Subject: New six-string electric guitar, 500 a year

Hello,

We sell guitars to working players and want a solid-body electric of our own. We expect to sell about 500 a year. It will be played on a strap for hours, at home and on stage, at 5 to 35 °C and 30 to 70 % humidity, by sweaty hands. It must weigh no more than 4 kg and fit our stock hard case, 1,060 mm long and 360 mm wide inside.

Players expect a 648 mm scale and 22 frets. It ships with our 0.010 to 0.050 inch string set, which pulls about 520 N in all at concert pitch, day and night. Tuning must hold by itself. With hand tools, the owner should be able to set the strings 1.5 to 2.5 mm above the 12th fret, shift each string's end by at least 5 mm for intonation, and correct a neck that has moved either way.

We want at least four different sounds within reach while playing, one of them quiet near stage transformers. No battery; an ordinary 6.35 mm plug. Pickup height should be settable from 2 to 4 mm below strings held at the last fret.

Each strap point must take a 200 N jerk. Shops hang guitars by the head in a wall fork with a 50 mm gap. Repairers want all the wiring in view after one set of screws, with the strings off but the neck left on. A worn neck must be replaceable, and ordinary tuners for 10 mm holes must fit.

Our house style is 1930s and stepped. It should show in the visible metalwork too, so no catalogue patterns there.

The maker has the usual workshop for wood, metal and plastics, with paint and electrical benches, and outside suppliers for casting, forging, moulding, pressing, springs, plating, composites and stock music parts.

Regards,
Product manager

---

## What 520 N of string does

The strings pull neck and tailpiece together without a break. Three places feel it most.

- **Neck joint.** The strings pass about 31 mm above the pocket floor: 520 N x 31 mm = 16 Nm, tipping the neck forward.
- **Tailpiece anchors.** Two anchors share the pull, 260 N each, sideways and above the wood.
- **Tuners.** I allow 120 N for the heaviest string, against an average of 87 N, and it must not unwind itself.

The strap adds 200 N at either pin. The mass limit governs the wood, and the case governs the head.

## Choices that set the layout

| Question | Taken | Rejected | Why it loses |
|---|---|---|---|
| Body wood | Pine, about 500 kg/m³ | Hardwood of 700 kg/m³ | The body holds about 3.5 litres of wood, so +0.7 kg takes the guitar past 4 kg |
| Tuners | Three a side | Six in line | At 27 mm, the closest pitch for these housings, the row grows from 68 to 135 mm; with the head's ends unchanged, 1,006 mm becomes 1,073, too long for the case |
| Head | Leans back 8° | Level with the neck | The posts' string holes would lie 1 mm above the strings' exit from the nut, and lift them out |
| Neck joint | Pocket and four screws | Glued | A worn neck could not be changed |
| Wiring | All but the jack and the strings' ground wire hung from the pickguard | Chamber in the back | Pickups and controls would need separate openings |
| Selector | Five-way blade | Three-way | One sound short |

The body is 430 x 319 x 40 mm. With the lower strap pin, the guitar is 1,006 mm long.

## A neck that can be unscrewed

The maple heel sits 16 mm deep in the body. Four 4 x 45 screws pass through a 3 mm steel plate and 24 mm of pine, and enter the maple by 18 mm. If the heel tips about its end, the far pair is 60 mm away: 16 Nm / 60 mm = 270 N, or 135 N a screw. That is 7.5 N per mm of thread, which is light for maple.

The strings also push the heel against the pocket's end wall, which is only 7 mm thick because the neck pickup lies beyond it. If it took everything, its root would see 520 / (56 x 6.9) = 1.3 MPa of shear and, pushed at half its 16 mm height with no help from its sides, 520 x 8 / (56 x 6.9² / 6) = 9.4 MPa of bending. That pulls across the grain, where pine bears only about 3 MPa. Its sides are tied to the body and the screws' clamping helps, but how much must be worked out before release. If that is too little, the wall must be thicker and the neck pickup move toward the bridge. Either way, this needs a proof load.

The neck is 42.5 mm wide at the nut and 52 mm at fret 12. Strings 7.1 mm apart leave 3.5 mm at each edge of the nut. A bought two-way truss rod lies under the fingerboard and bows either way. Its slot leaves 5 mm of maple near the nut. The key way, 13 mm wide, lets a 4 mm hex key swing over 80°, more than the 60° needed to take a new bite.

## Anchoring strings in soft wood

Pine would not hold M8 threads for long, so brass bushings, 12 mm in diameter and 22 mm long, spread the load. With the tailpiece raised its full 4 mm, the pull acts 22.5 mm above a bushing's middle. The peak pressure is 260/(12 x 22) + 6 x 260 x 22.5/(12 x 22²) = 7 MPa, along the grain, where pine carries several times that.

The tailpiece hooks open toward the bridge, so the strings hold them on their studs. At full lift a steel stud bends over 10.5 mm: 260 x 10.5 / 26.6 mm³ = 103 MPa at the thread root.

The bridge stands on two posts with thumbwheels. It can drop 2 mm and rise 3 mm, and half of that appears at fret 12. The strings, bent about 11° over the saddles, press it down with 520 x sin 11° = 99 N. Each saddle runs on its own screw in a 9.7 mm pocket. Less the 3 mm saddle and 0.6 mm for the screw's clip, it travels 6.1 mm.

## Keys that stay where they are left

A single-start worm turns an 18-tooth gear. Its lead angle is atan(0.5/6) = 4.8°, below the friction angle of about 6° for greased metal. A wave washer, squeezed by 0.3 mm at 100 N/mm, draws the worm onto its seat with 30 N. A tuned string pulls it back against the washer with up to 84 N, and the friction there adds drag. One turn of the key winds in about 1 mm of string.

Catalogue tuners would work, but the stepped buttons are house style, so these are made to fit the usual 10 mm hole.

## Five sounds, one of them quiet

The neck pickup has one wide coil. The bridge pickup has two coils of opposite sense, so hum cancels while signals add. The selector gives neck, neck with split bridge, both, split bridge, and bridge. Coils, two potentiometers and a capacitor need no battery.

Each pickup hangs from the guard on three screws and springs, with 3 mm of travel each way; the bridge pickup can rise 3.8 mm. The guard's neck notch runs into the neck pickup's window, so the loaded guard lifts out past the fingerboard.

## Materials and routes at 500 a year

| Pieces | Material | Process | What it asks |
|---|---|---|---|
| Body | Pine | Routed, drilled in a jig, painted | Cavity corners of 6.5 mm or more |
| Neck | Maple | Routed, drilled, varnished | Gentle hollows, flat glue face |
| Fingerboard | Rosewood | Routed, slots sawn, oiled | Slots open at both edges |
| Head veneer; nut | Phenolic laminate | Laser cut; milled and sawn | Flat sheet; slots of 0.4 mm or more |
| Dots | Acetate | Sawn from rod | Stock diameters |
| Pickguard | PVC | Routed | Bevel and countersinks on one face |
| Tuner housings, buttons | Zinc | Die cast, drilled, plated | Draft and a flat parting |
| Worms, studs, saddle screws | Free-cutting steel | Turned, milled, plated | Thread run-outs |
| Tuner posts, caps, bushes; bushings, bridge posts, knobs, switch tip, strap pins | Brass | Turned, plated; tuner posts also hobbed | Chamfers |
| Tuner collars | Acetal | Turned | Plain steps |
| Bridge, rod cover; saddles; tailpiece | Brass; steel; aluminium | Milled, plated | Round inside corners |
| Pickup covers | Nickel silver | Deep drawn, terrace pressed, plated | Generous corner radii |
| Baseplates; neck plate; jack plate, badge | Nickel silver; mild steel; brass | Cut from sheet; jack plate also rolled to the body's curve | Thickness for threads or countersinks |
| Keepers | Mild steel | Sawn, drilled, zinc plated | Bar section |
| Bobbins | PBT-GF30 | Injection moulded | Slides, thin even walls |
| Height springs; felt washers | Stainless steel; felt | Coiled; stamped | Plain forms |

Bought: fret wire, truss rod, strings, magnets, winding wire, terminal pins, selector, potentiometers, capacitor, jack, grommets, washers, nuts, clips and screws.

## Putting it together

1. Lay the rod in the neck; glue on fingerboard, veneer and dots; press in the frets with glue; glue the nut.
2. Build the tuners with grease, roll each rim over its cap, and fit them to the head.
3. Feed the ground wire into the body and press in the bushings, one of which pinches it.
4. Wind the bobbins, build the pickups and pot them in wax.
5. Load and wire the guard.
6. Fit jack and neck, connect the wiring, and screw down the guard.
7. Add strap pins, bridge and tailpiece; string and set up; fit the rod cover.

## Against the brief

- **Mass, 4 kg:** 3.4 to 3.6 kg estimated; to be weighed.
- **Case, 1,060 x 360 mm:** met, 1,006 x 319.
- **Scale and frets:** met, 648 mm and 22; fret 12 at 324 mm.
- **520 N held:** not yet shown; stresses are low on paper except in the pocket's end wall, whose share of the pull is to be worked out, then tested.
- **Tuning holds:** to be tested; the margin in friction angle is about 1°, plus the washer's drag.
- **String height, 1.5 to 2.5 mm:** met; set at about 1.8, adjustable from about 0.8 to 3.3.
- **Intonation, 5 mm:** met, 6.1.
- **Neck correction both ways:** provided; range to be tested.
- **Pickup height, 2 to 4 mm:** met. With the strings raised to 2.5 mm over fret 12, a rise of 3 mm would leave the bridge pickup 2.6 mm below the middle strings, over its poles nearest the bridge. It therefore rises 0.8 mm further: 2.6 - 0.8 = 1.8 mm. Its springs are then 8 - 3.8 = 4.2 mm long, and their six coils of 0.5 mm wire close up at about 3.5 mm. With the strings set at 1.8 mm, the full rise is too much: the cover's top would be 19 - 8 + 3.8 = 14.8 mm above the body, and the thinnest string, held at the last fret, passes over it at about 14.0 mm and would touch. The pickup must therefore be lowered before the strings are.
- **Four sounds, no battery, 6.35 mm plug:** met, with five sounds.
- **One quiet sound:** to be tested in the bridge position; if the wiring's buzz spoils it, the cavities need foil.
- **Strap points, 200 N:** to be tested; 22 mm of screw in pine carries 9 N per mm.
- **Wall fork, 50 mm:** met; the head is 73 mm wide.
- **Wiring access:** met for all but the jack, whose plate has two screws of its own, and the buried end of the strings' ground wire. Question to the buyer: may both stay so? A jack on the guard would need a deep cavity of its own and put the plug on the guitar's face.
- **Neck change, 10 mm tuner holes:** met.
- **House style:** met in the head, guard, tuner buttons, rod cover and knobs, and in the pickup covers, badge, jack plate and neck plate, which would look like catalogue parts if plain. The plates and badge have steps in their cut outlines. The covers have a terrace 1.8 mm high, which makes their press tool cost more. Missed in the bridge, tailpiece and strap pins, which still follow catalogue patterns and must be given steps.
- **Climate and sweat:** to be tested.

Trade-offs I accept:

- Pine dents more easily than a hardwood.
- The cavities have no screening foil, so the wiring will pick up some buzz. The single-coil sounds will hum with or without it.
- The pickup height screws have only 2.7 turns in their 1.2 mm baseplates, though under 9 N at most.
- The fingerboard has no locating pins, so gluing needs care.
- The two octave dots stand about 0.2 mm off the board's curve at their edges.

## Open points

Not yet in the model that follows:

- Any move of the jack; the body can't be released until the buyer has answered.
- A new path for the jack's screened cable, which bends to about 4 mm at the tone control and needs 18 mm.
- Steps in the bridge, tailpiece and strap pins.

design.py (build123d, millimetres) builds the pieces and their assembly, and ends with product, the parts list, where each made piece names the folder of its shop programs. Part 1 of 2:

FILE: design.py
"""Solid-body electric guitar with one cutaway and a bolt-on neck."""
from functools import cache
from math import acos, atan, cos, degrees, pi, radians, sin, sqrt, tan

from build123d import *


# The guitar's own frame: x to the treble side, y from the end of the scale toward the head, z out of the body's face.
SCALE, FRETS, RADIUS = 648, 22, 305
GAUGES = [25.4 * inch for inch in (0.050, 0.042, 0.028, 0.017, 0.013, 0.010)]
NUT_PITCH, BRIDGE_PITCH = 7.1, 10.4
NUT_STRING_Z, BRIDGE_STRING_Z = 13.4, 16.2

# Body
BODY_T, FRONT_R = 40, 8
BACK_R = 5
BODY_LINE = [(159.5, -43), (157.5, -20), (151.5, 0), (142, 19), (127.5, 39), (112, 59), (104.5, 69), (98.5, 87), (108.5, 118), (118.5, 138),
             (123, 155), (119.5, 168), (109, 177.5), (82, 183.5), (64, 188.5), (44, 198.5), (32.5, 208), (27.5, 221), (27, 240), (23, 253),
             (10, 258), (-10, 258), (-28, 258), (-47, 257.5), (-78, 250.5), (-99.5, 238.5), (-116, 218.5), (-122, 193), (-118, 168.5),
             (-110.5, 148.5), (-102, 129), (-97.5, 104), (-104.5, 79), (-117, 59.5), (-131, 40), (-143.5, 20), (-152.5, 0), (-159.5, -43),
             (-153, -79), (-137.5, -108), (-120.5, -128), (-76, -157), (0, -171.5), (76, -157)]
BOUT_CENTRE, BOUT_R, BOUT_SPAN, JACK_ANGLE = (21, -27), 142, 24, -33.5
SIDE_Z = (BACK_R - BODY_T - FRONT_R) / 2
POCKET_D, PICKUP_CAVITY_D, CONTROL_CAVITY_D, CHANNEL_W, CAVITY_R = 16, 20, 33, 13, 6.5
CHANNEL_X, POCKET_WALL_END = 22, 212
JACK_BORE, JACK_BORE_D = 22, 36  # standard hole for an open jack socket
JACK_WAY = (-40, 6, 76)  # slant, diameter and length of the wire's way from the jack
GROUND_WAY = (54, 12, 3.5, 41)  # turn, rise, diameter and length of the way from a tailpiece bushing to the controls
GROUND_Z, GROUND_PINCH = -14, 6  # where it meets the bushing, and the length of bare wire under the knurl
STRAP_PINS = [(-77.5, 250.5), (0, -171.5)]

# Neck
NUT_W, FRET_12_W, NUT_T, BOARD_T, BOARD_END = 42.5, 52, 5.5, 6, 171.5
HEEL_Y, HEEL_T, HEEL_FLARE, BACK_RATIO = 180, 22, (43, 258, 312), 0.7
HEAD_ANGLE, HEAD_T, VENEER_T, HEAD_FLARE, VOLUTE = 8, 14, 1, (50, 46, -12), (5, 25)
GLUE_Z, HEAD_Y = HEEL_T - POCKET_D, SCALE + NUT_T
HEAD_HALF, HEAD_WAIST, HEAD_SHOULDER, HEAD_L, HEAD_THROAT = 36.5, (33.5, 102), 42, 168, (26, 18)
HEAD_STEPS, HEAD_STEP = (-10.5, 13.5), 8
HEAD = Pos(0, HEAD_Y, 0) * Rot(-HEAD_ANGLE, 0, 0)
TUNERS = [(21.5, 53), (19.5, 87), (19.5, 121)]
TUNER_HOLE = 10  # standard machine-head hole
BUTTON_TURNS = [-15, 10, -15, 20, 115, -30]
ROD_Y, ROD_L, ROD_W, ROD_H, ROD_AXIS = 195, 440, 6, 10, 6
SOCKET_WAY_W, KEY_WAY_W, KEY_WAY_D, KEY_WAY_END = 8, 13, 9.2, 46  # a 4 mm hex key swings over 80 degrees
NECK_PLATE, NECK_PLATE_Y, NECK_SCREWS, NECK_PILOT = (42, 58, 3), 218, (28, 44), 19
FRET_W, FRET_H = 2.8, 1
TANG_W, TANG_H, BARB_W, SLOT_W, SLOT_D = 0.6, 1.7, 0.9, 0.55, 2  # stock fret wire and its standard sawn slot
DOT_D, DOT_H, DOT_FRETS, OCTAVE_DOT_X = 6, 2, (3, 5, 7, 9, 12, 15, 17, 19, 21), 18
SIDE_DOT_D, SIDE_DOT_H, SIDE_DOT_Z = 2, 3, 2.5
DOT_PLAY = 0.1
NUT_H, NUT_EDGE, NUT_FALL = 8.2, 2, 5
NUT_SLOTS = [1.35, 1.15, 0.8, 0.5, 0.4, 0.4]  # 0.07 to 0.09 over each gauge; the last is the finest saw
COVER_TIERS = [(13, 14, 46.5, 1), (10.5, 11, 53.5, 1.5), (8, 8.5, 60, 2)]  # half widths at foot and top, length, thickness
COVER_FOOT, COVER_PANEL, COVER_SCREWS = (35, 8.5), (5, 6.5, 51, 0.8), [(-14, 4), (14, 4), (0, 55.5)]

# Tuner: z along the post from the back of the head; the worm lies across it, toward the head's tip.
MODULE, TEETH, GEAR_W, HUB_D, WORM_PITCH_D, BACKLASH, PRESSURE = 0.5, 18, 5, 7.4, 6, 0.1, 20
LEAD, HELIX = pi * MODULE, degrees(atan(MODULE / WORM_PITCH_D))
WORM_Y, WORM_Z = (MODULE * TEETH + WORM_PITCH_D) / 2, -6.5
WORM_BORE, SHAFT_D, FLATS, THREAD_END, JOURNAL, SEAT = 7.2, 4, 3.2, 4, 6.5, 7.5
CASE_D, CASE_H, CASE_FLOOR, CHAMBER_D, CAP_D, CAP_H, BOSS_H = 14.5, 12, 2, 10.6, 11.8, 1.5, 12
LIP_D, LIP_BORE, LIP_T = 13.4, 10.6, 0.6  # the rim, rolled over the cap
BARREL_R, BARREL_END, NOSE_R, NOSE_END, LUG_Y, LUG_T = 5.3, 9, 4, 13.5, -10.5, 2
POST_D, POST_H, STRING_HOLE_Z, STRING_HOLE, POST_WAIST, POST_BORE = 5.8, 26, 22, 1.6, 5, 2.5
BUSH_THREAD = (8, 0.5)  # fine enough to leave 0.8 of wall round the post
BUSH_L, BUSH_THREAD_L, BUSH_AF, BUSH_HEAD, WASHER_T = 13.5, 11, 10, 2, 1.6
COLLAR_D, COLLAR_FLANGE, BUTTON_AT, BUTTON_L, BUTTON_W, BUTTON_HOLE, TIP_L = 6, (8, 1.5), 17.5, 16.5, 22, 10, 8
WAVE_WASHER, WAVE_FREE, WAVE_GAP = (4.2, 7.5), 0.7, 0.4  # squeezed from its free height into the gap
TAKE_UP = 1  # the flats run on behind the button
BUTTON_TIERS = [(22, 4), (13.5, 6), (4.5, 8.5)]
BUTTON_THREAD, TIP_HOLE, BUTTON_SINK = (2, 0.4), 6.5, 5.1
RUN, END_PLAY, PRESS, DRAFT, DRILL_CONE = 0.08, 0.15, 0.04, 2, tan(radians(31))

# Bridge and tailpiece
BRIDGE_Y, BRIDGE_SLANT, POST_SPAN, BRIDGE_W, BRIDGE_PIN = -4.5, 2, 73.5, 12.7, 4
BRIDGE_Z, BRIDGE_H, BRIDGE_EAR_H, BRIDGE_WALL, BRIDGE_FLOOR = 5, 8, 7, 1.5, 2.6
SADDLE_W, SADDLE_T, SADDLE_AXIS, SADDLE_NOTCH, SADDLE_BEVEL = 8.8, 3, 2.4, 0.8, 2
SADDLE_H = BRIDGE_STRING_Z - BRIDGE_Z - BRIDGE_FLOOR + SADDLE_NOTCH
SADDLE_SET = [-1, -1, -0.5, -1.5, -1, -0.5]
SADDLE_THREAD, SADDLE_HEAD, SADDLE_SLOT, CLIP_GROOVE, CLIP_T = (2.5, 0.45), (4.8, 1.5), (1, 0.75), 1.9, 0.5  # DIN 6799 clip
WHEEL_D, WHEEL_T, STUD_THREAD, STUD_L = 17, 2, (8, 1.25), 18
STUD_RELIEF, STUD_COLLAR, STUD_NECK, HOOK_W, PIN_HOLE = (6.4, 3), (13, 1.5), (7, 6.2), 7.6, 4.4
BRIDGE_LIFT, TAIL_LIFT, PICKUP_LIFT = (-2, 3), (0, 4), (-3, 3)
BRIDGE_PICKUP_RISE = 3.8  # to reach strings set high; its springs close up at 4.5
BUSHING_D, BUSHING_L, FLANGE_D, FLANGE_T, BUSHING_HOLE_D = 12, 22, 14, 1, 26
TAIL_Y, STUD_SPAN, TAIL_W, TAIL_BAR, TAIL_H, TAIL_EAR_H, TAIL_R = -45, 80, 18, 63, 12, 6, 6
TAIL_SLOT, TAIL_SLOT_END, TAIL_GROOVE, STUD_HEAD, STUD_SLOT, STUD_RECESS = 2, -2, (1, 0.4), (15.5, 4.5), (1.5, 2), (4.5, 2.2)
STUD_TOP = STUD_COLLAR[1] + STUD_NECK[1] + STUD_HEAD[1]
BALL_D, BALL_H, BALL_SEAT, BALL_Z = 4, 3, 5.2, 5

# Pickguard and what it carries
GUARD_T, GUARD_BEVEL, GUARD_GAP = 2.5, 1.8, 0.5
GUARD_STEPS = [(-53.5, 13.5, 7), (49, 13.5, 11), (49, -20, 3), (76, -28, 4), (78.5, -34, 3.2), (106.5, -43, 4), (109, -50.5, 3.2), (143, -60, 3)]
GUARD_LINE = [(143.5, -41.5), (140.5, -21), (133, -1), (122.5, 18), (109.5, 34.5), (97.5, 51.5), (90.5, 69), (88, 87), (89.5, 103), (95.5, 119.5),
              (103.5, 136), (110, 151), (110.5, 159), (107, 166.5), (100, 170), (81.5, 172.5), (63.5, 177.5), (44.5, 186), (28, 197), (14, 218),
              (2, 240), (-14, 248), (-28, 249), (-46.5, 248), (-63, 244.5), (-79.5, 238), (-94, 228), (-104.5, 215), (-111, 194), (-109, 176),
              (-102, 159.5), (-83, 126.5), (-65, 94), (-59.5, 77.5), (-56, 57)]
GUARD_SCREWS = [(-32.5, 241.5), (-104, 195.5), (-69, 115), (-46, 20.5), (45.5, 18.5), (56, -14.5), (136.5, -51.5), (85, 66.5), (102.5, 157.5),
                (32.5, 184.5), (-32.5, 184.5)]
BADGE_AT, BADGE_ANGLE, BADGE_R, BADGE_T, BADGE_TAIL = (-73.5, 207), -31, 8.5, 1.5, [(-8.5, -12.5), (-3, -12.5), (-3, -21.5), (3, -21.5), (3, -30.5), (8.5, -30.5)]
PICKUP_YS, PICKUP_FRONT, PICKUP_REAR, PICKUP_L, PICKUP_R, PICKUP_EDGE = (150, 45), 70, 80, 41, 4, 2
PICKUP_STEP = (3.5, 1.8, 1, 0.5)  # the cover's terrace: inset, height, and radii at its edge and foot
HEIGHT_SCREWS = [(-42, 0), (42, 0), (0, -24)]
PICKUP_Z, COVER_H, COVER_T, BASE_T, BASE_LUG, BASE_PLAY, LEAD_HOLE = -8, 19, 0.6, 1.2, 7, 0.1, (33.5, -14.5)
GROMMET_BORE, GROMMET, GROMMET_LIP = 3, (5, 7), 1  # bore, groove and outside of the grommet that the cores pass
CABLE_D, CABLE_BEND, CORE_D, CORE_BEND = 3, 18, 1, 3.5  # screened cable and its cores, each with its bend radius
CABLE_LANES, CABLE_LOW = (32.5, 36.5), -18  # the pickups' cables in the channel to the controls, and under the bridge pickup
POLE_PITCH, POLE_ROW, KEEPER, MAGNET_W = 10, 9, (58, 5, 5), 13
POLE_HOLE = 2.7  # ISO 273 fine, for M2.5
BOBBIN_CORE, BOBBIN_H, BOBBIN_FLANGE, WIDE_BUILD, NARROW_BUILD, COIL_MARGIN = (55.2, 5.2), 11, 1, 8, 6, 0.7
FLANGE_L, FLANGE_R, START_SLIT, TERMINAL_D, TERMINAL_INSET, TERMINAL_L = 67, 2.5, 1, 1.2, 2, 2.5
SPRING_WIRE, SPRING_D, SPRING_COILS, SPRING_FREE = 0.5, 5, 6, 13
KNOBS, KNOB_TIERS, KNOB_H, KNOB_Z = [(74, 4), (118.5, -22.5)], [(20, 2.5), (18.5, 5), (17, 12)], 15, 3.5
POT_SHAFT, POT_THREAD, POT_TURNS, KNOB_BORE, KNOB_RECESS, SET_SCREW_Z = 6, (8, 0.75), (-90, 35), 11, (14, 3), 7.5
SWITCH_AT, SWITCH_ANGLE, SWITCH_SLOT, SWITCH_THROW = (98, 29.5), -54.5, (27, 2), 25
SWITCH_SCREWS = 41.3  # standard blade switch, 1-5/8 inch
SWITCH_PIVOT, LEVER_L, TIP_H, BLADE, TIP_SEAT = 18, 29, 12.5, (4, 1.5), 4.5
TIP_SCREW, TIP_SCREW_Z, TIP_SCREW_HOLE, SWITCH_LUGS = (2.5, 4), 2.5, 7.5, (5.5, 3)
JACK_PLATE, JACK_HOLE, JACK_SCREW_ANGLE = (55, 24, 2), 9.8, 8
NECK_PLATE_STEP, JACK_PLATE_STEP = (2, 2), (6, 3)
JACK_THREAD, JACK_BUSH = (9.5, 0.794), 6  # 3/8-32 bush of a 6.35 mm jack
POT_WASHER, JACK_WASHER, PANEL_WASHER_T = (8.2, 13), (9.7, 14), 0.5  # plain under the nut, toothed behind the panel
PIN_D, PIN_WAIST, PIN_H, PIN_BORE, PIN_SINK, FELT_T, FELT_BORE = 12, 7, 11.5, 3.8, 7, 1.5, 4
HANG_Z = 185

UP, DOWN = (Align.CENTER, Align.CENTER, Align.MIN), (Align.CENTER, Align.CENTER, Align.MAX)


def fret_y(n):
    return SCALE * 2 ** (-n / 12)


def half_width(y):
    return (NUT_W + (FRET_12_W - NUT_W) * (SCALE - y) / fret_y(12)) / 2


def sag(x):
    """How far the fingerboard's radius falls at x."""
    return RADIUS - sqrt(RADIUS**2 - x**2)


def six(pitch):
    return [(k - 2.5) * pitch for k in range(6)]


def dot_places(spread):
    return [(x, (fret_y(n) + fret_y(n - 1)) / 2) for n in DOT_FRETS for x in ((-spread, spread) if n == 12 else (0,))]


def side_dots():
    return [Pos(-half_width(y + dy), y + dy, SIDE_DOT_Z) * Rot(0, -90, 0) for dy, y in dot_places(SIDE_DOT_D)]


def tuner_places():
    """From the lowest string to the highest: the hand (-1 bass, 1 treble) and the place on the back of the neck's head."""
    return [(hand, HEAD * Pos(hand * x, y, -HEAD_T)) for hand in (-1, 1) for x, y in TUNERS[::-hand]]


def on_bout(turn=0):
    """A place on the body's lower edge, turned from the jack, with z outward."""
    return Pos(*BOUT_CENTRE, SIDE_Z) * Rot(0, 0, JACK_ANGLE + turn + 90) * Rot(90, 0, 0) * Pos(0, 0, BOUT_R)


def strap_places():
    rim = body_outline().edges().sort_by(SortBy.LENGTH)[-1]
    spots = [rim.distance_to_with_closest_points((x, y, 0))[1] for x, y in STRAP_PINS]
    return [Plane(p + (0, 0, SIDE_Z), x_dir=(0, 0, 1), z_dir=rim.tangent_at(p).cross(Vector(0, 0, 1))).location for p in spots]


BRIDGE = Pos(0, BRIDGE_Y, 0) * Rot(0, 0, BRIDGE_SLANT)
SWITCH = Pos(*SWITCH_AT) * Rot(0, 0, SWITCH_ANGLE)
BUSHINGS = [BRIDGE * Pos(s * POST_SPAN / 2, 0) for s in (-1, 1)] + [Pos(s * STUD_SPAN / 2, TAIL_Y) for s in (-1, 1)]
GROUND = BUSHINGS[3] * Rot(0, 0, GROUND_WAY[0]) * Pos(BUSHING_D / 2, 0, GROUND_Z)
GROUND_MOUTH = GROUND * Rot(0, 90 - GROUND_WAY[1], 0) * Pos(0, 0, GROUND_WAY[3])
NECK_HOLES = [(s * NECK_SCREWS[0] / 2, NECK_PLATE_Y + t * NECK_SCREWS[1] / 2) for s in (-1, 1) for t in (-1, 1)]


def round_corners(sketch, corners):
    for x, y, *radius in corners:
        if radius:
            fillet(sketch.vertices().sort_by_distance((x, y, 0))[0], *radius)


def shape(*corners):
    """A face through corners (x, y), or (x, y, radius) where one is rounded."""
    with BuildSketch() as face:
        with BuildLine():
            Polyline([c[:2] for c in corners], close=True)
        make_face()
        round_corners(face, corners)
    return face.sketch


def turned(*corners):
    """A round piece about z, from the corners (r, z) of its half section."""
    with BuildPart() as piece:
        with BuildSketch(Plane.XZ):
            add(shape(*corners))
        revolve()
    return piece.part


def ring(bore, outside, height):
    return turned((bore / 2, 0), (outside / 2, 0), (outside / 2, height), (bore / 2, height))


def drilled(d, depth):
    """A blind hole down from z = 0, with the drill's point."""
    return turned((0, 0), (d / 2, 0), (d / 2, -depth), (0, -depth - DRILL_CONE * d / 2))


# ---- Body ----


@cache
def body_outline():
    with BuildSketch() as outline:
        with BuildLine():
            bout = CenterArc(BOUT_CENTRE, BOUT_R, JACK_ANGLE - BOUT_SPAN / 2, BOUT_SPAN)
            Spline(bout @ 1, *BODY_LINE, bout @ 0, tangents=(bout % 1, bout % 0), tangent_scalars=(1, 1))
        make_face()
    return outline.sketch


def heel_outline(gap, start=HEEL_Y):
    end = HEEL_Y + 100
    near, far = half_width(start) + gap, half_width(end) + gap
    return shape((-near, start - gap, CAVITY_R + gap), (near, start - gap, CAVITY_R + gap), (far, end), (-far, end))


def pickup_outline(gap=0, r=PICKUP_R):
    front, rear, y, r = PICKUP_FRONT / 2 + gap, PICKUP_REAR / 2 + gap, PICKUP_L / 2 + gap, r + gap
    return shape((-rear, -y, r), (rear, -y, r), (front, y, r), (-front, y, r))


def cavities():
    """Each rout in the body's face, with its depth."""
    with BuildSketch() as pocket:
        add(heel_outline(0.1))
        with Locations((0, POCKET_WALL_END)):
            Rectangle(50, 68, align=Align.MIN)
    with BuildSketch() as pickups:
        for y in PICKUP_YS:
            with Locations((0, y)):
                add(pickup_outline(CAVITY_R - PICKUP_R))
            for dx, dy in HEIGHT_SCREWS:
                SlotCenterPoint((0.8 * dx, y + 0.8 * dy), (0.98 * dx, y + 0.94 * dy), CHANNEL_W)
        SlotCenterPoint((CHANNEL_X, sum(PICKUP_YS) / 2), (CHANNEL_X, PICKUP_YS[0]), CHANNEL_W)
        SlotCenterPoint((55, 33), (78, 33), CHANNEL_W)
    with BuildSketch() as controls:
        with Locations(*KNOBS):
            Circle(15)
        with Locations(SWITCH), GridLocations(SWITCH_SCREWS + 4, 0, 2, 1):
            Circle(8)
        make_hull()
    return [(pocket.sketch, POCKET_D), (pickups.sketch, PICKUP_CAVITY_D), (controls.sketch, CONTROL_CAVITY_D)]


def body_edge_holes():
    """Place (drilled along its -z), diameter and depth of each hole that doesn't stand square to the face."""
    return [(on_bout(), JACK_BORE, JACK_BORE_D), (on_bout() * Rot(0, JACK_WAY[0], 0), *JACK_WAY[1:]),
            (GROUND_MOUTH, GROUND_WAY[2], GROUND_WAY[3] + 2),
            *[(on_bout(s * JACK_SCREW_ANGLE), 1.8, 12) for s in (-1, 1)], *[(place, 2.5, 24) for place in strap_places()]]


def make_body():
    with BuildPart() as body:
        extrude(body_outline(), BODY_T, dir=(0, 0, -1))
        fillet(body.edges().group_by(Axis.Z)[-1], FRONT_R)
        fillet(body.edges().group_by(Axis.Z)[0], BACK_R)
        for outline, depth in cavities():
            extrude(outline, depth, dir=(0, 0, -1), mode=Mode.SUBTRACT)
        with Locations(*BUSHINGS):
            Hole(BUSHING_D / 2, BUSHING_HOLE_D)
        with Locations(*GUARD_SCREWS):
            Hole(0.9, 12)
        with Locations(*NECK_HOLES):
            Hole(2.25, BODY_T)
        for place, d, depth in body_edge_holes():
            add(place * drilled(d, depth), mode=Mode.SUBTRACT)
    return body.part


def plate_outline(length, width, dx, dy):
    """A rectangle with each corner cut back in two steps."""
    with BuildSketch() as outline:
        for k in range(3):
            Rectangle(length - 2 * k * dx, width - 2 * (2 - k) * dy)
        fillet(outline.vertices(), 0.6)
    return outline.sketch


def make_neck_plate():
    with BuildPart() as plate:
        with BuildSketch():
            add(plate_outline(*NECK_PLATE[:2], *NECK_PLATE_STEP))
        extrude(amount=NECK_PLATE[2])
        with Locations((0, 0, NECK_PLATE[2])), GridLocations(*NECK_SCREWS, 2, 2):
            CounterSinkHole(2.25, 4, counter_sink_angle=90)
    return plate.part

def jack_screw_places():
    return [on_bout().inverse() * on_bout(s * JACK_SCREW_ANGLE) * Pos(0, 0, JACK_PLATE[2]) for s in (-1, 1)]


def make_jack_plate():
    length, width, thick = JACK_PLATE
    with BuildPart() as plate:
        with BuildSketch(Plane.XZ):
            with Locations((0, -BOUT_R)):
                Circle(BOUT_R + thick)
                Circle(BOUT_R, mode=Mode.SUBTRACT)
        extrude(amount=width, both=True)
        with BuildSketch():
            add(plate_outline(length, width, *JACK_PLATE_STEP))
            Circle(JACK_HOLE / 2, mode=Mode.SUBTRACT)
        extrude(amount=10, both=True, mode=Mode.INTERSECT)
        with Locations(*jack_screw_places()):
            CounterSinkHole(1.4, 2.5, 2 * thick, 90)
    return plate.part


def make_strap_pin():
    r, bore, sink = PIN_D / 2, PIN_BORE / 2, PIN_SINK / 2
    return turned((bore, 0), (r, 0), (r, 1), (PIN_WAIST / 2, 3.5, 2), (r + 0.5, PIN_H - 2, 1.5), (r - 2, PIN_H), (sink, PIN_H), (bore, PIN_H - sink + bore))


def make_felt_washer():
    return ring(FELT_BORE, PIN_D, FELT_T)

# ---- Neck ----


@cache
def neck_outline():
    throat, top = (half_width(HEAD_Y), HEAD_Y), HEAD_Y + HEAD_L
    with BuildSketch() as outline:
        with BuildLine():
            Polyline((0, HEEL_Y), (half_width(HEEL_Y), HEEL_Y), throat)
            flare = Spline(throat, (HEAD_THROAT[0], HEAD_Y + HEAD_THROAT[1]), (HEAD_HALF, HEAD_Y + HEAD_SHOULDER), tangents=((0, 1), (0.4, 0.9)), tangent_scalars=(1, 1))
            ThreePointArc(flare @ 1, (HEAD_WAIST[0], HEAD_Y + HEAD_WAIST[1]), (HEAD_HALF, top))
            Line((HEAD_HALF, top), (0, top))
            mirror(about=Plane.YZ)
        make_face()
        for k, x in enumerate(HEAD_STEPS):
            with Locations((x, top - (k + 1) * HEAD_STEP)):
                Rectangle(2 * HEAD_HALF, HEAD_L, align=Align.MIN, mode=Mode.SUBTRACT)
        for k, x in enumerate(HEAD_STEPS):
            round_corners(outline, [(x, top - k * HEAD_STEP, 5.8), (x, top - (k + 1) * HEAD_STEP, 2)])  # inner radius
        round_corners(outline, [(-HEAD_HALF, top, 3), (HEAD_HALF, top - 2 * HEAD_STEP, 9), *[(s * half_width(HEEL_Y), HEEL_Y, CAVITY_R) for s in (-1, 1)]])
    return outline.sketch


def neck_side():
    """The neck seen from its side (y, z): heel, volute and leaning head."""
    slope, end = tan(radians(HEAD_ANGLE)), HEAD_L + 5
    back = lambda s: (HEAD_Y + s, -s * slope - HEAD_T / cos(radians(HEAD_ANGLE)))
    with BuildSketch() as side:
        with BuildLine():
            Polyline((HEAD_Y + VOLUTE[0], -HEEL_T), (HEEL_Y - 5, -HEEL_T), (HEEL_Y - 5, 0), (HEAD_Y, 0), (HEAD_Y + end, -end * slope), back(end), back(VOLUTE[1]))
            TangentArc(back(VOLUTE[1]), (HEAD_Y + VOLUTE[0], -HEEL_T), tangent=(-1, slope))
        make_face()
    return side.sketch


def back_line():
    """Half the width of the neck's elliptical back along y; it flares into the heel and into the head."""
    with BuildLine() as line:
        shaft = Line(*[(half_width(y) + 0.2, y) for y in (HEEL_FLARE[2], HEAD_Y + HEAD_FLARE[2])])
        TangentArc(shaft @ 0, HEEL_FLARE[:2], tangent=-(shaft % 0))
        TangentArc(shaft @ 1, (HEAD_FLARE[0], HEAD_Y + HEAD_FLARE[1]), tangent=shaft % 1)
    return line.line


def rod_slots():
    with BuildSketch() as slot:
        with Locations((0, ROD_Y + ROD_L / 2)):
            SlotOverall(ROD_L + 0.2, ROD_W + 0.1, rotation=90)
    with BuildSketch() as key_way:
        end = HEAD_Y + KEY_WAY_END
        for start, width in ((ROD_Y + ROD_L - SOCKET_WAY_W / 2, SOCKET_WAY_W), (HEAD_Y + VOLUTE[0], KEY_WAY_W)):
            with Locations((0, (start + end) / 2)):
                SlotOverall(end - start, width, rotation=90)
    return [(slot.sketch, ROD_H), (key_way.sketch, KEY_WAY_D)]


def head_holes():
    """Place (drilled along its -z), diameter and depth."""
    return [*[(place * Pos(0, 0, HEAD_T), TUNER_HOLE, HEAD_T + 1) for _, place in tuner_places()],
            *[(place * Pos(0, LUG_Y) * Rot(180, 0, 0), 1.4, 9) for _, place in tuner_places()],
            *[(HEAD * Pos(x, y), 1.4, 8) for x, y in COVER_SCREWS]]


@cache
def make_neck():
    with BuildPart() as back:
        with BuildSketch():
            with BuildLine():
                add(back_line())
                end = HEAD_Y + HEAD_L + 10
                Polyline(HEEL_FLARE[:2], (HEEL_FLARE[0], 0), (0, 0), (0, end), (2 * HEAD_FLARE[0], end), (HEAD_FLARE[0], HEAD_Y + HEAD_FLARE[1]))
            make_face()
        revolve(axis=Axis.Y)
    with BuildPart() as neck:
        with BuildSketch(Plane.YZ):
            add(neck_side())
        extrude(amount=HEAD_HALF + 5, both=True)
        extrude(neck_outline(), 60, both=True, mode=Mode.INTERSECT)
        add(back.part.rotate(Axis.Y, -90).transform_geometry(Matrix([[1, 0, 0, 0], [0, 1, 0, 0], [0, 0, BACK_RATIO, 0]])), mode=Mode.INTERSECT)
        for outline, depth in rod_slots():
            extrude(outline, depth, dir=(0, 0, -1), mode=Mode.SUBTRACT)
        for place, d, depth in head_holes():
            add(place * drilled(d, depth), mode=Mode.SUBTRACT)
        with Locations(*[(x, y, -HEEL_T) for x, y in NECK_HOLES]):
            Cylinder(1.4, NECK_PILOT, align=UP, mode=Mode.SUBTRACT)
    return neck.part


def make_head_veneer():
    face = (HEAD.inverse() * make_neck()).faces().filter_by(Plane.XY).sort_by(Axis.Z)[-1]
    with BuildPart() as veneer:
        extrude(face, VENEER_T, dir=(0, 0, 1))
        with Locations(*COVER_SCREWS):
            Hole(1.1)
    return veneer.part


def board_outline(start=BOARD_END, end=SCALE):
    return shape((-half_width(start), start), (half_width(start), start), (half_width(end), end), (-half_width(end), end))


def make_fingerboard():
    half = half_width(0)
    with BuildPart() as board:
        extrude(board_outline(), BOARD_T + 1, dir=(0, 0, 1))
        with BuildSketch(Plane.XZ):
            with BuildLine():
                crown = RadiusArc((-half, BOARD_T - sag(half)), (half, BOARD_T - sag(half)), RADIUS)
                Polyline(crown @ 0, (-half, 0), (half, 0), crown @ 1)
            make_face()
        extrude(amount=-SCALE, mode=Mode.INTERSECT)
        with BuildSketch(*[Plane.XZ.offset(-fret_y(n)) for n in range(1, FRETS + 1)]):
            with Locations((0, BOARD_T - RADIUS)):
                Circle(RADIUS + 1)
                Circle(RADIUS - SLOT_D, mode=Mode.SUBTRACT)
        extrude(amount=SLOT_W / 2, both=True, mode=Mode.SUBTRACT)
        with Locations(*[(x, y, BOARD_T - sag(x)) for x, y in dot_places(OCTAVE_DOT_X)]):
            Hole((DOT_D + DOT_PLAY) / 2, DOT_H)
        with Locations(*side_dots()):
            Hole((SIDE_DOT_D + DOT_PLAY) / 2, SIDE_DOT_H)
    return board.part


def make_fret(n):
    half, lean = half_width(fret_y(n)), 0.6
    with BuildPart() as fret:
        with BuildSketch(Plane.YZ):
            with BuildLine():
                arc = ThreePointArc((-FRET_W / 2, 0), (0, FRET_H), (FRET_W / 2, 0))
                Line(arc @ 1, arc @ 0)
            make_face()
            Rectangle(TANG_W, TANG_H, align=(Align.CENTER, Align.MAX))  # its barbs bite 0.17 into each wall of the slot, and are not drawn
        revolve(axis=Axis((0, 0, -RADIUS), (0, 1, 0)), revolution_arc=8)
        mirror(about=Plane.YZ)
        with BuildSketch(Plane.XZ):
            add(shape((-half, -5), (half, -5), (half, -sag(half)), (half - 3 * lean, 3 - sag(half)), (3 * lean - half, 3 - sag(half)), (-half, -sag(half))))
        extrude(amount=FRET_W, both=True, mode=Mode.INTERSECT)
    return fret.part


def make_dot(d=DOT_D, height=DOT_H):
    with BuildPart() as dot:
        Cylinder(d / 2, height, align=DOWN)
    return dot.part


def make_side_dot():
    return make_dot(SIDE_DOT_D, SIDE_DOT_H)


def nut_slots():
    """x, width and floor of each string's slot at the nut's front face."""
    return [(x, width, NUT_STRING_Z - GLUE_Z - sag(x)) for x, width in zip(six(NUT_PITCH), NUT_SLOTS)]


def nut_section():
    return shape((0, -1), (NUT_T, -1), (NUT_T, NUT_H - NUT_T * tan(radians(NUT_FALL)), NUT_EDGE), (0, NUT_H))


def make_nut():
    with BuildPart() as nut:
        with BuildSketch(Plane.YZ):
            add(nut_section())
        revolve(axis=Axis((0, 0, NUT_H - RADIUS), (0, 1, 0)), revolution_arc=8)
        mirror(about=Plane.YZ)
        Box(NUT_W, 4 * NUT_T, 2 * NUT_H, align=UP, mode=Mode.INTERSECT)
        for x, width, floor in nut_slots():
            with BuildSketch(Plane(Pos(x, 0, floor) * Rot(90 - NUT_FALL, 0, 0))):
                Rectangle(width, NUT_H, align=(Align.CENTER, Align.MIN))
            extrude(amount=2 * NUT_T, both=True, mode=Mode.SUBTRACT)
    return nut.part


def make_truss_bar():
    with BuildPart() as bar:
        with BuildSketch():
            SlotOverall(ROD_L, ROD_W, rotation=90)
        extrude(amount=-ROD_H)
        with Locations((0, 0, -3)):
            Box(2 * ROD_W, ROD_L - 40, ROD_H, align=DOWN, mode=Mode.SUBTRACT)
        with Locations((0, 5, -ROD_AXIS)):
            Cylinder(2.3, ROD_L, rotation=(90, 0, 0), mode=Mode.SUBTRACT)
    return bar.part


def make_truss_rod():
    with BuildPart() as rod:
        add(turned((0, 5.1 - ROD_L), (2.25, 5.1 - ROD_L), (2.25, 0.1), (3, 0.1), (3, 26), (0, 26)))
        with BuildSketch(Plane.XY.offset(26)):
            RegularPolygon(2, 6, major_radius=False)  # 4 mm hex key
        extrude(amount=-8, mode=Mode.SUBTRACT)
    return rod.part


def cover_tiers():
    """Outline and thickness of each terrace of the rod cover."""
    half, foot = COVER_FOOT[0] / 2, COVER_FOOT[1]
    base = shape((-half, 0.5), (half, 0.5), (half, foot, 5), (-half, foot, 5))
    return [(base + shape((-a, 0.5), (a, 0.5), (b, length, 2.5), (-b, length, 2.5)), thick) for a, b, length, thick in COVER_TIERS]


def cover_panel():
    a, b, length, _ = COVER_PANEL
    return shape((-a, COVER_FOOT[1], 1.1), (a, COVER_FOOT[1], 1.1), (b, length, 1.1), (-b, length, 1.1))


def make_rod_cover():
    top, tiers, panel = COVER_TIERS[-1][3], cover_tiers(), cover_panel()
    with BuildPart() as cover:
        for outline, thick in tiers:
            extrude(outline, thick, dir=(0, 0, 1))
        extrude(Pos(0, 0, top) * panel, COVER_PANEL[3], dir=(0, 0, -1), mode=Mode.SUBTRACT)
        with Locations(*[(x, y, top) for x, y in COVER_SCREWS]):
            CounterSinkHole(1.1, 2, counter_sink_angle=90)
    return cover.part


# ---- Tuners ----


def on_worm(hand, along=0):
    return Pos(0, WORM_Y, WORM_Z) * Rot(0, 90 * hand, 0) * Pos(0, 0, along)


def beyond_nose(hand):
    """The nose ends square to the worm, as a seat for the wave washer."""
    return on_worm(hand, NOSE_END) * Box(-2 * WORM_Z, 3 * NOSE_R, 50, align=UP, mode=Mode.PRIVATE)


def housing_blank(hand):
    """The housing's outside, which parts at z = 0."""
    lean = tan(radians(DRAFT))
    with BuildPart() as blank:
        with BuildSketch():
            Circle(CASE_D / 2)
        extrude(amount=-CASE_H, taper=DRAFT)
        for r, start, end in ((BARREL_R, -BARREL_END, BARREL_END), (NOSE_R, 0, NOSE_END + 1)):
            with BuildPart(mode=Mode.PRIVATE) as barrel:
                with BuildSketch():
                    with Locations((hand * (start + end) / 2, WORM_Y)):
                        Rectangle(end - start - 2 * lean * WORM_Z, 2 * (r - lean * WORM_Z))
                extrude(amount=WORM_Z - r, taper=DRAFT)
                fillet(barrel.edges().filter_by(Axis.X).group_by(Axis.Z)[0], r - 0.5)
            add(barrel.part)
        add(beyond_nose(hand), mode=Mode.SUBTRACT)
        with BuildSketch():
            SlotCenterPoint((0, LUG_Y / 2), (0, LUG_Y), 6.5)
        extrude(amount=-LUG_T, taper=DRAFT)
        with BuildSketch():
            Circle(TUNER_HOLE / 2 - 0.05)
        extrude(amount=BOSS_H, taper=0.5)
    return blank.part


def gear_chamber():
    r, seat = CHAMBER_D / 2, CAP_H - CASE_H
    return turned((0, -CASE_FLOOR), (r - 0.1, -CASE_FLOOR, 0.5), (r + 0.1, seat), (CAP_D / 2, seat), (CAP_D / 2, -CASE_H), (0, -CASE_H))


def housing_lip(bore):
    """The rim round the cap: upright as cast (bore CAP_D), or rolled over it (LIP_BORE)."""
    height = LIP_T * (LIP_D**2 - LIP_BORE**2) / (LIP_D**2 - bore**2)
    return Pos(0, 0, -CASE_H - height) * ring(bore, LIP_D, height)


def make_housing(hand, lip_bore=LIP_BORE):
    with BuildPart() as housing:
        add(housing_blank(hand))
        add(gear_chamber(), mode=Mode.SUBTRACT)
        add(housing_lip(lip_bore))
        add(Pos(0, 0, BOSS_H) * drilled(BUSH_THREAD[0], BOSS_H - 0.5), mode=Mode.SUBTRACT)
        Hole(POST_D / 2, CASE_H)
        add(on_worm(-hand, BARREL_END + 1) * drilled(WORM_BORE, BARREL_END + 1 + SEAT), mode=Mode.SUBTRACT)
        with Locations(on_worm(hand)):
            Cylinder(SHAFT_D / 2, NOSE_END + 1, align=UP, mode=Mode.SUBTRACT)
        with Locations(Pos(0, LUG_Y, -LUG_T) * Rot(180, 0, 0)):
            CounterSinkHole(1.1, 2, LUG_T, 90)
    return housing.part


def worm_blank():
    shaft, journal, crest = (SHAFT_D - RUN) / 2, (WORM_BORE - RUN) / 2, WORM_PITCH_D / 2 + MODULE
    end = BUTTON_AT + TIP_L
    return turned((0, -BARREL_END), (journal, -BARREL_END), (journal, -JOURNAL), (shaft, -JOURNAL), (shaft, -THREAD_END), (crest, -THREAD_END),
                  (crest, THREAD_END), (shaft, THREAD_END), (shaft, JOURNAL), (journal, JOURNAL), (journal, SEAT),
                  (shaft, SEAT + (journal - shaft) * DRILL_CONE), (shaft, end - 0.3), (shaft - 0.3, end), (0, end))


def worm_gap(r):
    """The width of the worm's groove at the radius r."""
    return LEAD / 2 + 2 * (r - WORM_PITCH_D / 2) * tan(radians(PRESSURE))


def make_worm():  # left-handed, so that a key turned anticlockwise raises the pitch
    root, out = WORM_PITCH_D / 2 - 1.25 * MODULE, WORM_PITCH_D / 2 + 1.2 * MODULE
    with BuildPart() as groove:
        with BuildLine():
            Helix(LEAD, LEAD, root, lefthand=True)
        with BuildSketch(Plane.XZ):
            add(shape((root, -worm_gap(root) / 2), (out, -worm_gap(out) / 2), (out, worm_gap(out) / 2), (root, worm_gap(root) / 2)))
        sweep(is_frenet=True)
    with BuildPart() as worm:
        add(worm_blank())
        for turn in range(-3, 3):
            add(Pos(0, 0, turn * LEAD) * Rot(0, 0, 90) * groove.part, mode=Mode.SUBTRACT)
        with Locations((0, 0, BUTTON_AT - TAKE_UP)), GridLocations(FLATS + SHAFT_D, 0, 2, 1):
            Box(SHAFT_D, SHAFT_D, TIP_L + TAKE_UP, align=UP, mode=Mode.SUBTRACT)
        add(Pos(0, 0, BUTTON_AT + TIP_L) * drilled(BUTTON_THREAD[0], TIP_HOLE), mode=Mode.SUBTRACT)
    return worm.part


def post_blank():
    r, hub, crest, bottom = (POST_D - RUN) / 2, HUB_D / 2, MODULE * (TEETH + 2) / 2, CAP_H - CASE_H + END_PLAY
    top, low, high = -CASE_FLOOR - END_PLAY, WORM_Z - GEAR_W / 2, WORM_Z + GEAR_W / 2
    return turned((0, bottom), (hub, bottom), (hub, low), (crest, low), (crest, high), (hub, high), (hub, top), (r, top), (r, STRING_HOLE_Z - 2.2),
                  (POST_WAIST / 2 - 0.1, STRING_HOLE_Z, 4), (r, STRING_HOLE_Z + 2.2), (r, POST_H, 1), (0, POST_H))


def make_tuner_post():
    pitch_r, involute = MODULE * TEETH / 2, lambda a: tan(a) - a
    base_r, twist = pitch_r * cos(radians(PRESSURE)), -degrees(GEAR_W * tan(radians(HELIX)) / pitch_r)
    half = lambda r: (LEAD / 2 - BACKLASH) / (2 * pitch_r) + involute(radians(PRESSURE)) - involute(acos(min(base_r / r, 1)))
    flank = [(r * cos(pi / TEETH - half(r)), r * sin(pi / TEETH - half(r))) for r in (pitch_r + k * MODULE for k in (-1.25, -0.5, 0.3, 1.1))]
    with BuildSketch() as gap:
        with BuildLine():
            wall = ThreePointArc(*flank[1:])
            Polyline((flank[0][0], 0), flank[0], wall @ 0)
            Line(wall @ 1, (pitch_r + 2 * MODULE, 0))
            mirror(about=Plane.XZ)
        make_face()
    cutter = Solid.extrude_linear_with_rotation(gap.face(), (0, 0, 0), (0, 0, GEAR_W * 1.2), twist * 1.2)
    with BuildPart() as post:
        add(post_blank())
        with Locations((0, 0, WORM_Z - GEAR_W * 0.6)), PolarLocations(0, TEETH, 90 - twist * 0.6):
            add(cutter, mode=Mode.SUBTRACT)
        with Locations(Pos(0, 0, STRING_HOLE_Z) * Rot(90, 0, 0)):
            Hole(STRING_HOLE / 2)
        add(Pos(0, 0, POST_H) * drilled(POST_BORE, POST_H - STRING_HOLE_Z), mode=Mode.SUBTRACT)
    return post.part


def make_tuner_cap():
    r = CAP_D / 2 - 0.1
    return turned((0, 0), (r, 0), (r, CAP_H), (0, CAP_H))


def make_tuner_collar():
    bore, (flange, thick), length = SHAFT_D / 2 + 0.05, COLLAR_FLANGE, BUTTON_AT - NOSE_END - WAVE_GAP
    return turned((bore, 0), (flange / 2, 0), (flange / 2, thick), (COLLAR_D / 2, thick), (COLLAR_D / 2, length), (bore, length))


def make_tuner_bush():
    r, bore, corner = BUSH_THREAD[0] / 2, POST_D / 2, BUSH_AF / sqrt(3)
    with BuildPart() as bush:
        add(turned((bore, -BUSH_L), (r - 0.4, -BUSH_L), (r, 0.4 - BUSH_L), (r, 0), (corner + 0.1, 0), (corner + 0.1, BUSH_HEAD - 0.5),
                   (BUSH_AF / 2 - 0.1, BUSH_HEAD), (bore, BUSH_HEAD)))
        with BuildSketch():
            RegularPolygon(corner, 6)
        extrude(amount=BUSH_L, both=True, mode=Mode.INTERSECT)
    return bush.part


def button_blank():
    """A fan with three terraces on each side, which parts at z = 0; x points away from the head."""
    half = BUTTON_W / 2
    with BuildPart() as blank:
        for width, thick in BUTTON_TIERS:
            with BuildSketch():
                add(shape((0, -half, 3), (BUTTON_L, -half, half - 0.1), (BUTTON_L, half, half - 0.1), (0, half, 3)))
            extrude(amount=thick / 2, taper=DRAFT)
            if width < BUTTON_W:
                with BuildSketch(Plane.YZ):
                    for s in (-1, 1):
                        add(shape((s * width / 2, below), (s * (width / 2 - 0.4), thick / 2), (s * BUTTON_W, thick / 2), (s * BUTTON_W, below)))
                extrude(amount=BUTTON_L, mode=Mode.SUBTRACT)
            below = thick / 2
        mirror(about=Plane.XY)
    return blank.part


def button_socket():  # it slides on the worm's flats
    with BuildSketch(Plane.YZ) as socket:
        Circle(SHAFT_D / 2 + 0.02)
        Rectangle(2 * SHAFT_D, FLATS + 0.1, mode=Mode.INTERSECT)
    return socket.sketch


def make_tuner_button():
    with BuildPart() as button:
        add(button_blank())
        extrude(button_socket(), BUTTON_HOLE, mode=Mode.SUBTRACT)
        with Locations(Pos(BUTTON_L, 0) * Rot(0, 90, 0)):
            CounterSinkHole(1.1, BUTTON_SINK / 2, BUTTON_L, 90)
    return button.part


# ---- Bridge and tailpiece ----


def make_bushing():
    r, bore = BUSHING_D / 2 + PRESS, STUD_THREAD[0] / 2
    return turned((bore, -BUSHING_L), (r - 0.5, -BUSHING_L), (r, 1 - BUSHING_L), (r, 0), (FLANGE_D / 2, 0), (FLANGE_D / 2, FLANGE_T), (bore, FLANGE_T))


def stud_shank():
    r, (relief, length) = STUD_THREAD[0] / 2, STUD_RELIEF
    return [(0, -STUD_L), (r - 0.8, -STUD_L), (r, 0.8 - STUD_L), (r, -length), (relief / 2, -length), (relief / 2, 0)]


def make_bridge_post():
    pin, top = BRIDGE_PIN / 2, WHEEL_T + BRIDGE_EAR_H - 0.5
    return turned(*stud_shank(), (WHEEL_D / 2, 0), (WHEEL_D / 2, WHEEL_T), (pin, WHEEL_T), (pin, top, 1), (0, top))

def stud_blank():
    """The tailpiece's hook lies in the neck between collar and head."""
    (collar, low), (neck, gap), d = STUD_COLLAR, STUD_NECK, STUD_HEAD[0]
    return turned(*stud_shank(), (collar / 2, 0), (collar / 2, low), (neck / 2, low), (neck / 2, low + gap), (d / 2, low + gap),
                  (d / 2, STUD_TOP - 1.2, 1.5), (2, STUD_TOP), (0, STUD_TOP))


def make_tail_stud():
    with BuildPart() as stud:
        add(stud_blank())
        with Locations((0, 0, STUD_TOP)):
            Box(2 * STUD_HEAD[0], *STUD_SLOT, align=DOWN, mode=Mode.SUBTRACT)
            add(drilled(*STUD_RECESS), mode=Mode.SUBTRACT)
    return stud.part


def saddle_seats():
    """x and height of each saddle's floor in the bridge; they follow the fingerboard's radius."""
    return [(x, BRIDGE_FLOOR - sag(x)) for x in six(BRIDGE_PITCH)]


def saddle_pocket():
    with BuildSketch() as pocket:
        RectangleRounded(SADDLE_W + 0.2, BRIDGE_W - 2 * BRIDGE_WALL, 1.05)
    return pocket.sketch

def make_bridge():
    with BuildPart() as bridge:
        with BuildSketch():
            SlotCenterToCenter(POST_SPAN, BRIDGE_W)
        extrude(amount=BRIDGE_EAR_H)
        Box(6 * BRIDGE_PITCH + BRIDGE_WALL, BRIDGE_W, BRIDGE_H, align=UP)
        with GridLocations(POST_SPAN, 0, 2, 1):
            Hole(PIN_HOLE / 2)
        for x, floor in saddle_seats():
            extrude(Pos(x, 0, floor) * saddle_pocket(), BRIDGE_H, mode=Mode.SUBTRACT)
            with Locations(Pos(x, 0, floor + SADDLE_AXIS) * Rot(90, 0, 0)):
                Hole(SADDLE_THREAD[0] / 2 + 0.1)
    return bridge.part


def saddle_outline():
    with BuildSketch() as outline:
        RectangleRounded(SADDLE_W, SADDLE_T, 1.1)
    return outline.sketch


def make_saddle():
    with BuildPart() as saddle:
        extrude(saddle_outline(), SADDLE_H)
        with BuildSketch(Plane.YZ):
            add(shape((-SADDLE_T / 2, SADDLE_H - SADDLE_BEVEL), (SADDLE_BEVEL - SADDLE_T / 2, SADDLE_H), (-SADDLE_T / 2, SADDLE_H)))
        extrude(amount=SADDLE_W, both=True, mode=Mode.SUBTRACT)
        with Locations(Pos(0, 0, SADDLE_H) * Rot(0, 45, 0)):
            Box(SADDLE_NOTCH * sqrt(2), 2 * SADDLE_T, SADDLE_NOTCH * sqrt(2), mode=Mode.SUBTRACT)
        with Locations(Pos(0, 0, SADDLE_AXIS) * Rot(90, 0, 0)):
            Hole(SADDLE_THREAD[0] / 2)
    return saddle.part


def make_saddle_screw():
    r, (d, height), groove = SADDLE_THREAD[0] / 2, SADDLE_HEAD, -BRIDGE_WALL - 0.05
    with BuildPart() as screw:
        add(turned((0, -BRIDGE_W), (r - 0.3, -BRIDGE_W), (r, 0.3 - BRIDGE_W), (r, groove - CLIP_T - 0.05), (CLIP_GROOVE / 2, groove - CLIP_T - 0.05),
                   (CLIP_GROOVE / 2, groove), (r, groove), (r, 0), (d / 2, 0), (d / 2, height), (0, height)))
        with Locations((0, 0, height)):
            Box(2 * d, *SADDLE_SLOT, align=DOWN, mode=Mode.SUBTRACT)
    return screw.part


def tail_section():
    return shape((-TAIL_W / 2, 0), (TAIL_W / 2, 0), (TAIL_W / 2, TAIL_H, TAIL_R), (-TAIL_W / 2, TAIL_H, TAIL_R))


def tail_hooks():
    """Open toward the bridge, so that the strings pull them onto the studs."""
    with BuildSketch() as hooks:
        with Locations((0, TAIL_W - STUD_NECK[0] / 2)), GridLocations(STUD_SPAN, 0, 2, 1):
            SlotOverall(2 * TAIL_W, HOOK_W, rotation=90)
    return hooks.sketch


def make_tailpiece():
    width, depth = TAIL_GROOVE
    with BuildPart() as tail:
        with BuildSketch():
            SlotCenterToCenter(STUD_SPAN, TAIL_W)
        extrude(amount=TAIL_EAR_H)
        with BuildSketch(Plane.YZ):
            add(tail_section())
        extrude(amount=TAIL_BAR / 2, both=True)
        extrude(tail_hooks(), TAIL_H, mode=Mode.SUBTRACT)
        for x in six(BRIDGE_PITCH):
            with BuildSketch(Plane.XY.offset(BALL_Z - 1)):
                with Locations((x, TAIL_SLOT_END + TAIL_W / 2)):
                    SlotOverall(TAIL_W, TAIL_SLOT, rotation=90)
            extrude(amount=TAIL_H, mode=Mode.SUBTRACT)
            with Locations((x, 0, TAIL_H - depth)):
                Box(width, TAIL_W, depth, align=UP, mode=Mode.SUBTRACT)
            with Locations(Pos(x, 0, BALL_Z) * Rot(90, 0, 0)):
                Cylinder(BALL_SEAT / 2, TAIL_W, align=UP, mode=Mode.SUBTRACT)
    return tail.part


# ---- Pickguard, pickups and controls ----


@cache
def guard_outline():
    with BuildSketch() as outline:
        with BuildLine():
            steps = Polyline([corner[:2] for corner in GUARD_STEPS])
            Spline(steps @ 1, *GUARD_LINE, steps @ 0)
        make_face()
        round_corners(outline, GUARD_STEPS)
    return outline.sketch


def guard_openings():
    """The neck's notch runs on into the neck pickup's window, so the loaded guard lifts off past the fingerboard."""
    neck_window, bridge_window = (Pos(0, y) * pickup_outline(GUARD_GAP) for y in PICKUP_YS)
    return heel_outline(GUARD_GAP, PICKUP_YS[0]) + neck_window, bridge_window


def guard_holes():
    """Diameter and places of the plain holes."""
    return [(2.7, [(x, y + dy) for y in PICKUP_YS for x, dy in HEIGHT_SCREWS]), (POT_THREAD[0] + 0.2, KNOBS),
            (3.4, [tuple((SWITCH * Pos(s * SWITCH_SCREWS / 2, 0)).position)[:2] for s in (-1, 1)])]


def make_pickguard():
    with BuildPart() as guard:
        extrude(guard_outline(), GUARD_T, dir=(0, 0, 1))
        chamfer(guard.edges().group_by(Axis.Z)[-1], GUARD_BEVEL)
        for opening in guard_openings():
            extrude(opening, GUARD_T, both=True, mode=Mode.SUBTRACT)
        with BuildSketch():
            with Locations(SWITCH):
                SlotOverall(*SWITCH_SLOT)
            for d, places in guard_holes():
                with Locations(*places):
                    Circle(d / 2)
        extrude(amount=GUARD_T, mode=Mode.SUBTRACT)
        with Locations(*[(x, y, GUARD_T) for x, y in GUARD_SCREWS]):
            CounterSinkHole(1.4, 2.5, counter_sink_angle=90)
    return guard.part


def make_badge():
    with BuildPart() as badge:
        with BuildSketch():
            add(shape(*[(x, y, 0.6) for x, y in BADGE_TAIL], (BADGE_R, BADGE_R, BADGE_R - 0.1), (-BADGE_R, BADGE_R, BADGE_R - 0.1)))
        extrude(amount=BADGE_T)
    return badge.part


def cover_form(inset):
    """The pickup cover's outside (inset 0) or inside (its thickness), as a solid with a terrace on top."""
    step, rise, edge, foot = PICKUP_STEP
    with BuildPart() as form:
        for gap, top, r in ((0, COVER_H - rise, PICKUP_EDGE), (step, COVER_H, edge)):
            extrude(Pos(0, 0, -BASE_T) * pickup_outline(-gap - inset, PICKUP_R + gap), BASE_T + top - inset, dir=(0, 0, 1))
            fillet(form.edges().group_by(Axis.Z)[-1], r - inset)
        rim = form.faces().filter_by(Plane.XY).sort_by(Axis.Z)[-2]
        fillet(rim.inner_wires()[0].edges(), foot + inset)
    return form.part


def make_pickup_cover():
    """Its skirt goes round the baseplate, and its three notches rest on the lugs."""
    with BuildPart() as cover:
        add(cover_form(0))
        add(cover_form(COVER_T), mode=Mode.SUBTRACT)
        with BuildSketch():
            for x, y in HEIGHT_SCREWS:
                SlotCenterPoint((x / 2, y / 2), (x, y), BASE_LUG + 4 * BASE_PLAY)
        extrude(amount=-BASE_T, mode=Mode.SUBTRACT)
    return cover.part


def baseplate_outline():
    with BuildSketch() as outline:
        add(pickup_outline(-COVER_T - BASE_PLAY))
        for x, y in HEIGHT_SCREWS:
            SlotCenterPoint((x / 2, y / 2), (x, y), BASE_LUG)
        with Locations(LEAD_HOLE):
            Circle(GROMMET[0] / 2, mode=Mode.SUBTRACT)
    return outline.sketch


def baseplate_threads(rows):
    return HEIGHT_SCREWS + [(x, y) for y in rows for x in six(POLE_PITCH)]


def make_baseplate(rows):
    with BuildPart() as plate:
        extrude(baseplate_outline(), BASE_T, dir=(0, 0, -1))
        with Locations(*baseplate_threads(rows)):
            Hole(1.25)
    return plate.part


def make_keeper():
    with BuildPart() as keeper:
        Box(*KEEPER, align=UP)
        with GridLocations(POLE_PITCH, 0, 6, 1):
            Hole(POLE_HOLE / 2)
    return keeper.part


def bobbin_slot(build):
    with BuildSketch() as slot:
        SlotOverall(BOBBIN_CORE[0] + 2 * build, BOBBIN_CORE[1] + 2 * build)
    return slot.sketch


def bobbin_blank(build):
    reach = BOBBIN_CORE[1] / 2 + build
    root, top = BOBBIN_FLANGE + reach * tan(radians(1)), BOBBIN_H - BOBBIN_FLANGE
    with BuildPart() as blank:
        extrude(bobbin_slot(build), BOBBIN_H)
        with BuildSketch():
            RectangleRounded(FLANGE_L, 2 * reach, FLANGE_R)
        extrude(amount=root)
        with BuildSketch(Plane.YZ):
            add(shape((-reach, BOBBIN_FLANGE), (0, root), (reach, BOBBIN_FLANGE), (reach, top), (0, BOBBIN_H - root), (-reach, top)))
        extrude(amount=BOBBIN_CORE[0], both=True, mode=Mode.SUBTRACT)
        extrude(bobbin_slot(0), BOBBIN_H)
    return blank.part


def terminals(build):
    """The pins for the winding's start and finish, in two corners of the lower flange."""
    return [(FLANGE_L / 2 - TERMINAL_INSET, s * (BOBBIN_CORE[1] / 2 + build - TERMINAL_INSET)) for s in (1, -1)]


def make_bobbin(build):
    with BuildPart() as bobbin:
        add(bobbin_blank(build))
        extrude(bobbin_slot(-BOBBIN_FLANGE), BOBBIN_H - 1.5, taper=1, mode=Mode.SUBTRACT)
        with GridLocations(POLE_PITCH, 0, 6, 1):
            Hole(POLE_HOLE / 2)
        with BuildSketch():
            with Locations(*terminals(build)):
                Circle(TERMINAL_D / 2)
            with Locations((BOBBIN_CORE[0] / 2 + 0.2, 0)):  # the winding's start leaves through this slit
                Rectangle(build, START_SLIT, align=(Align.MIN, Align.CENTER))
        extrude(amount=2 * BOBBIN_FLANGE, mode=Mode.SUBTRACT)
    return bobbin.part


def make_coil(build):
    with BuildPart() as coil:
        with BuildSketch(Plane.XY.offset(BOBBIN_FLANGE + 0.2)):
            add(bobbin_slot(build - COIL_MARGIN))
            add(bobbin_slot(0), mode=Mode.SUBTRACT)
        extrude(amount=BOBBIN_H - 2 * BOBBIN_FLANGE - 0.4)
    return coil.part
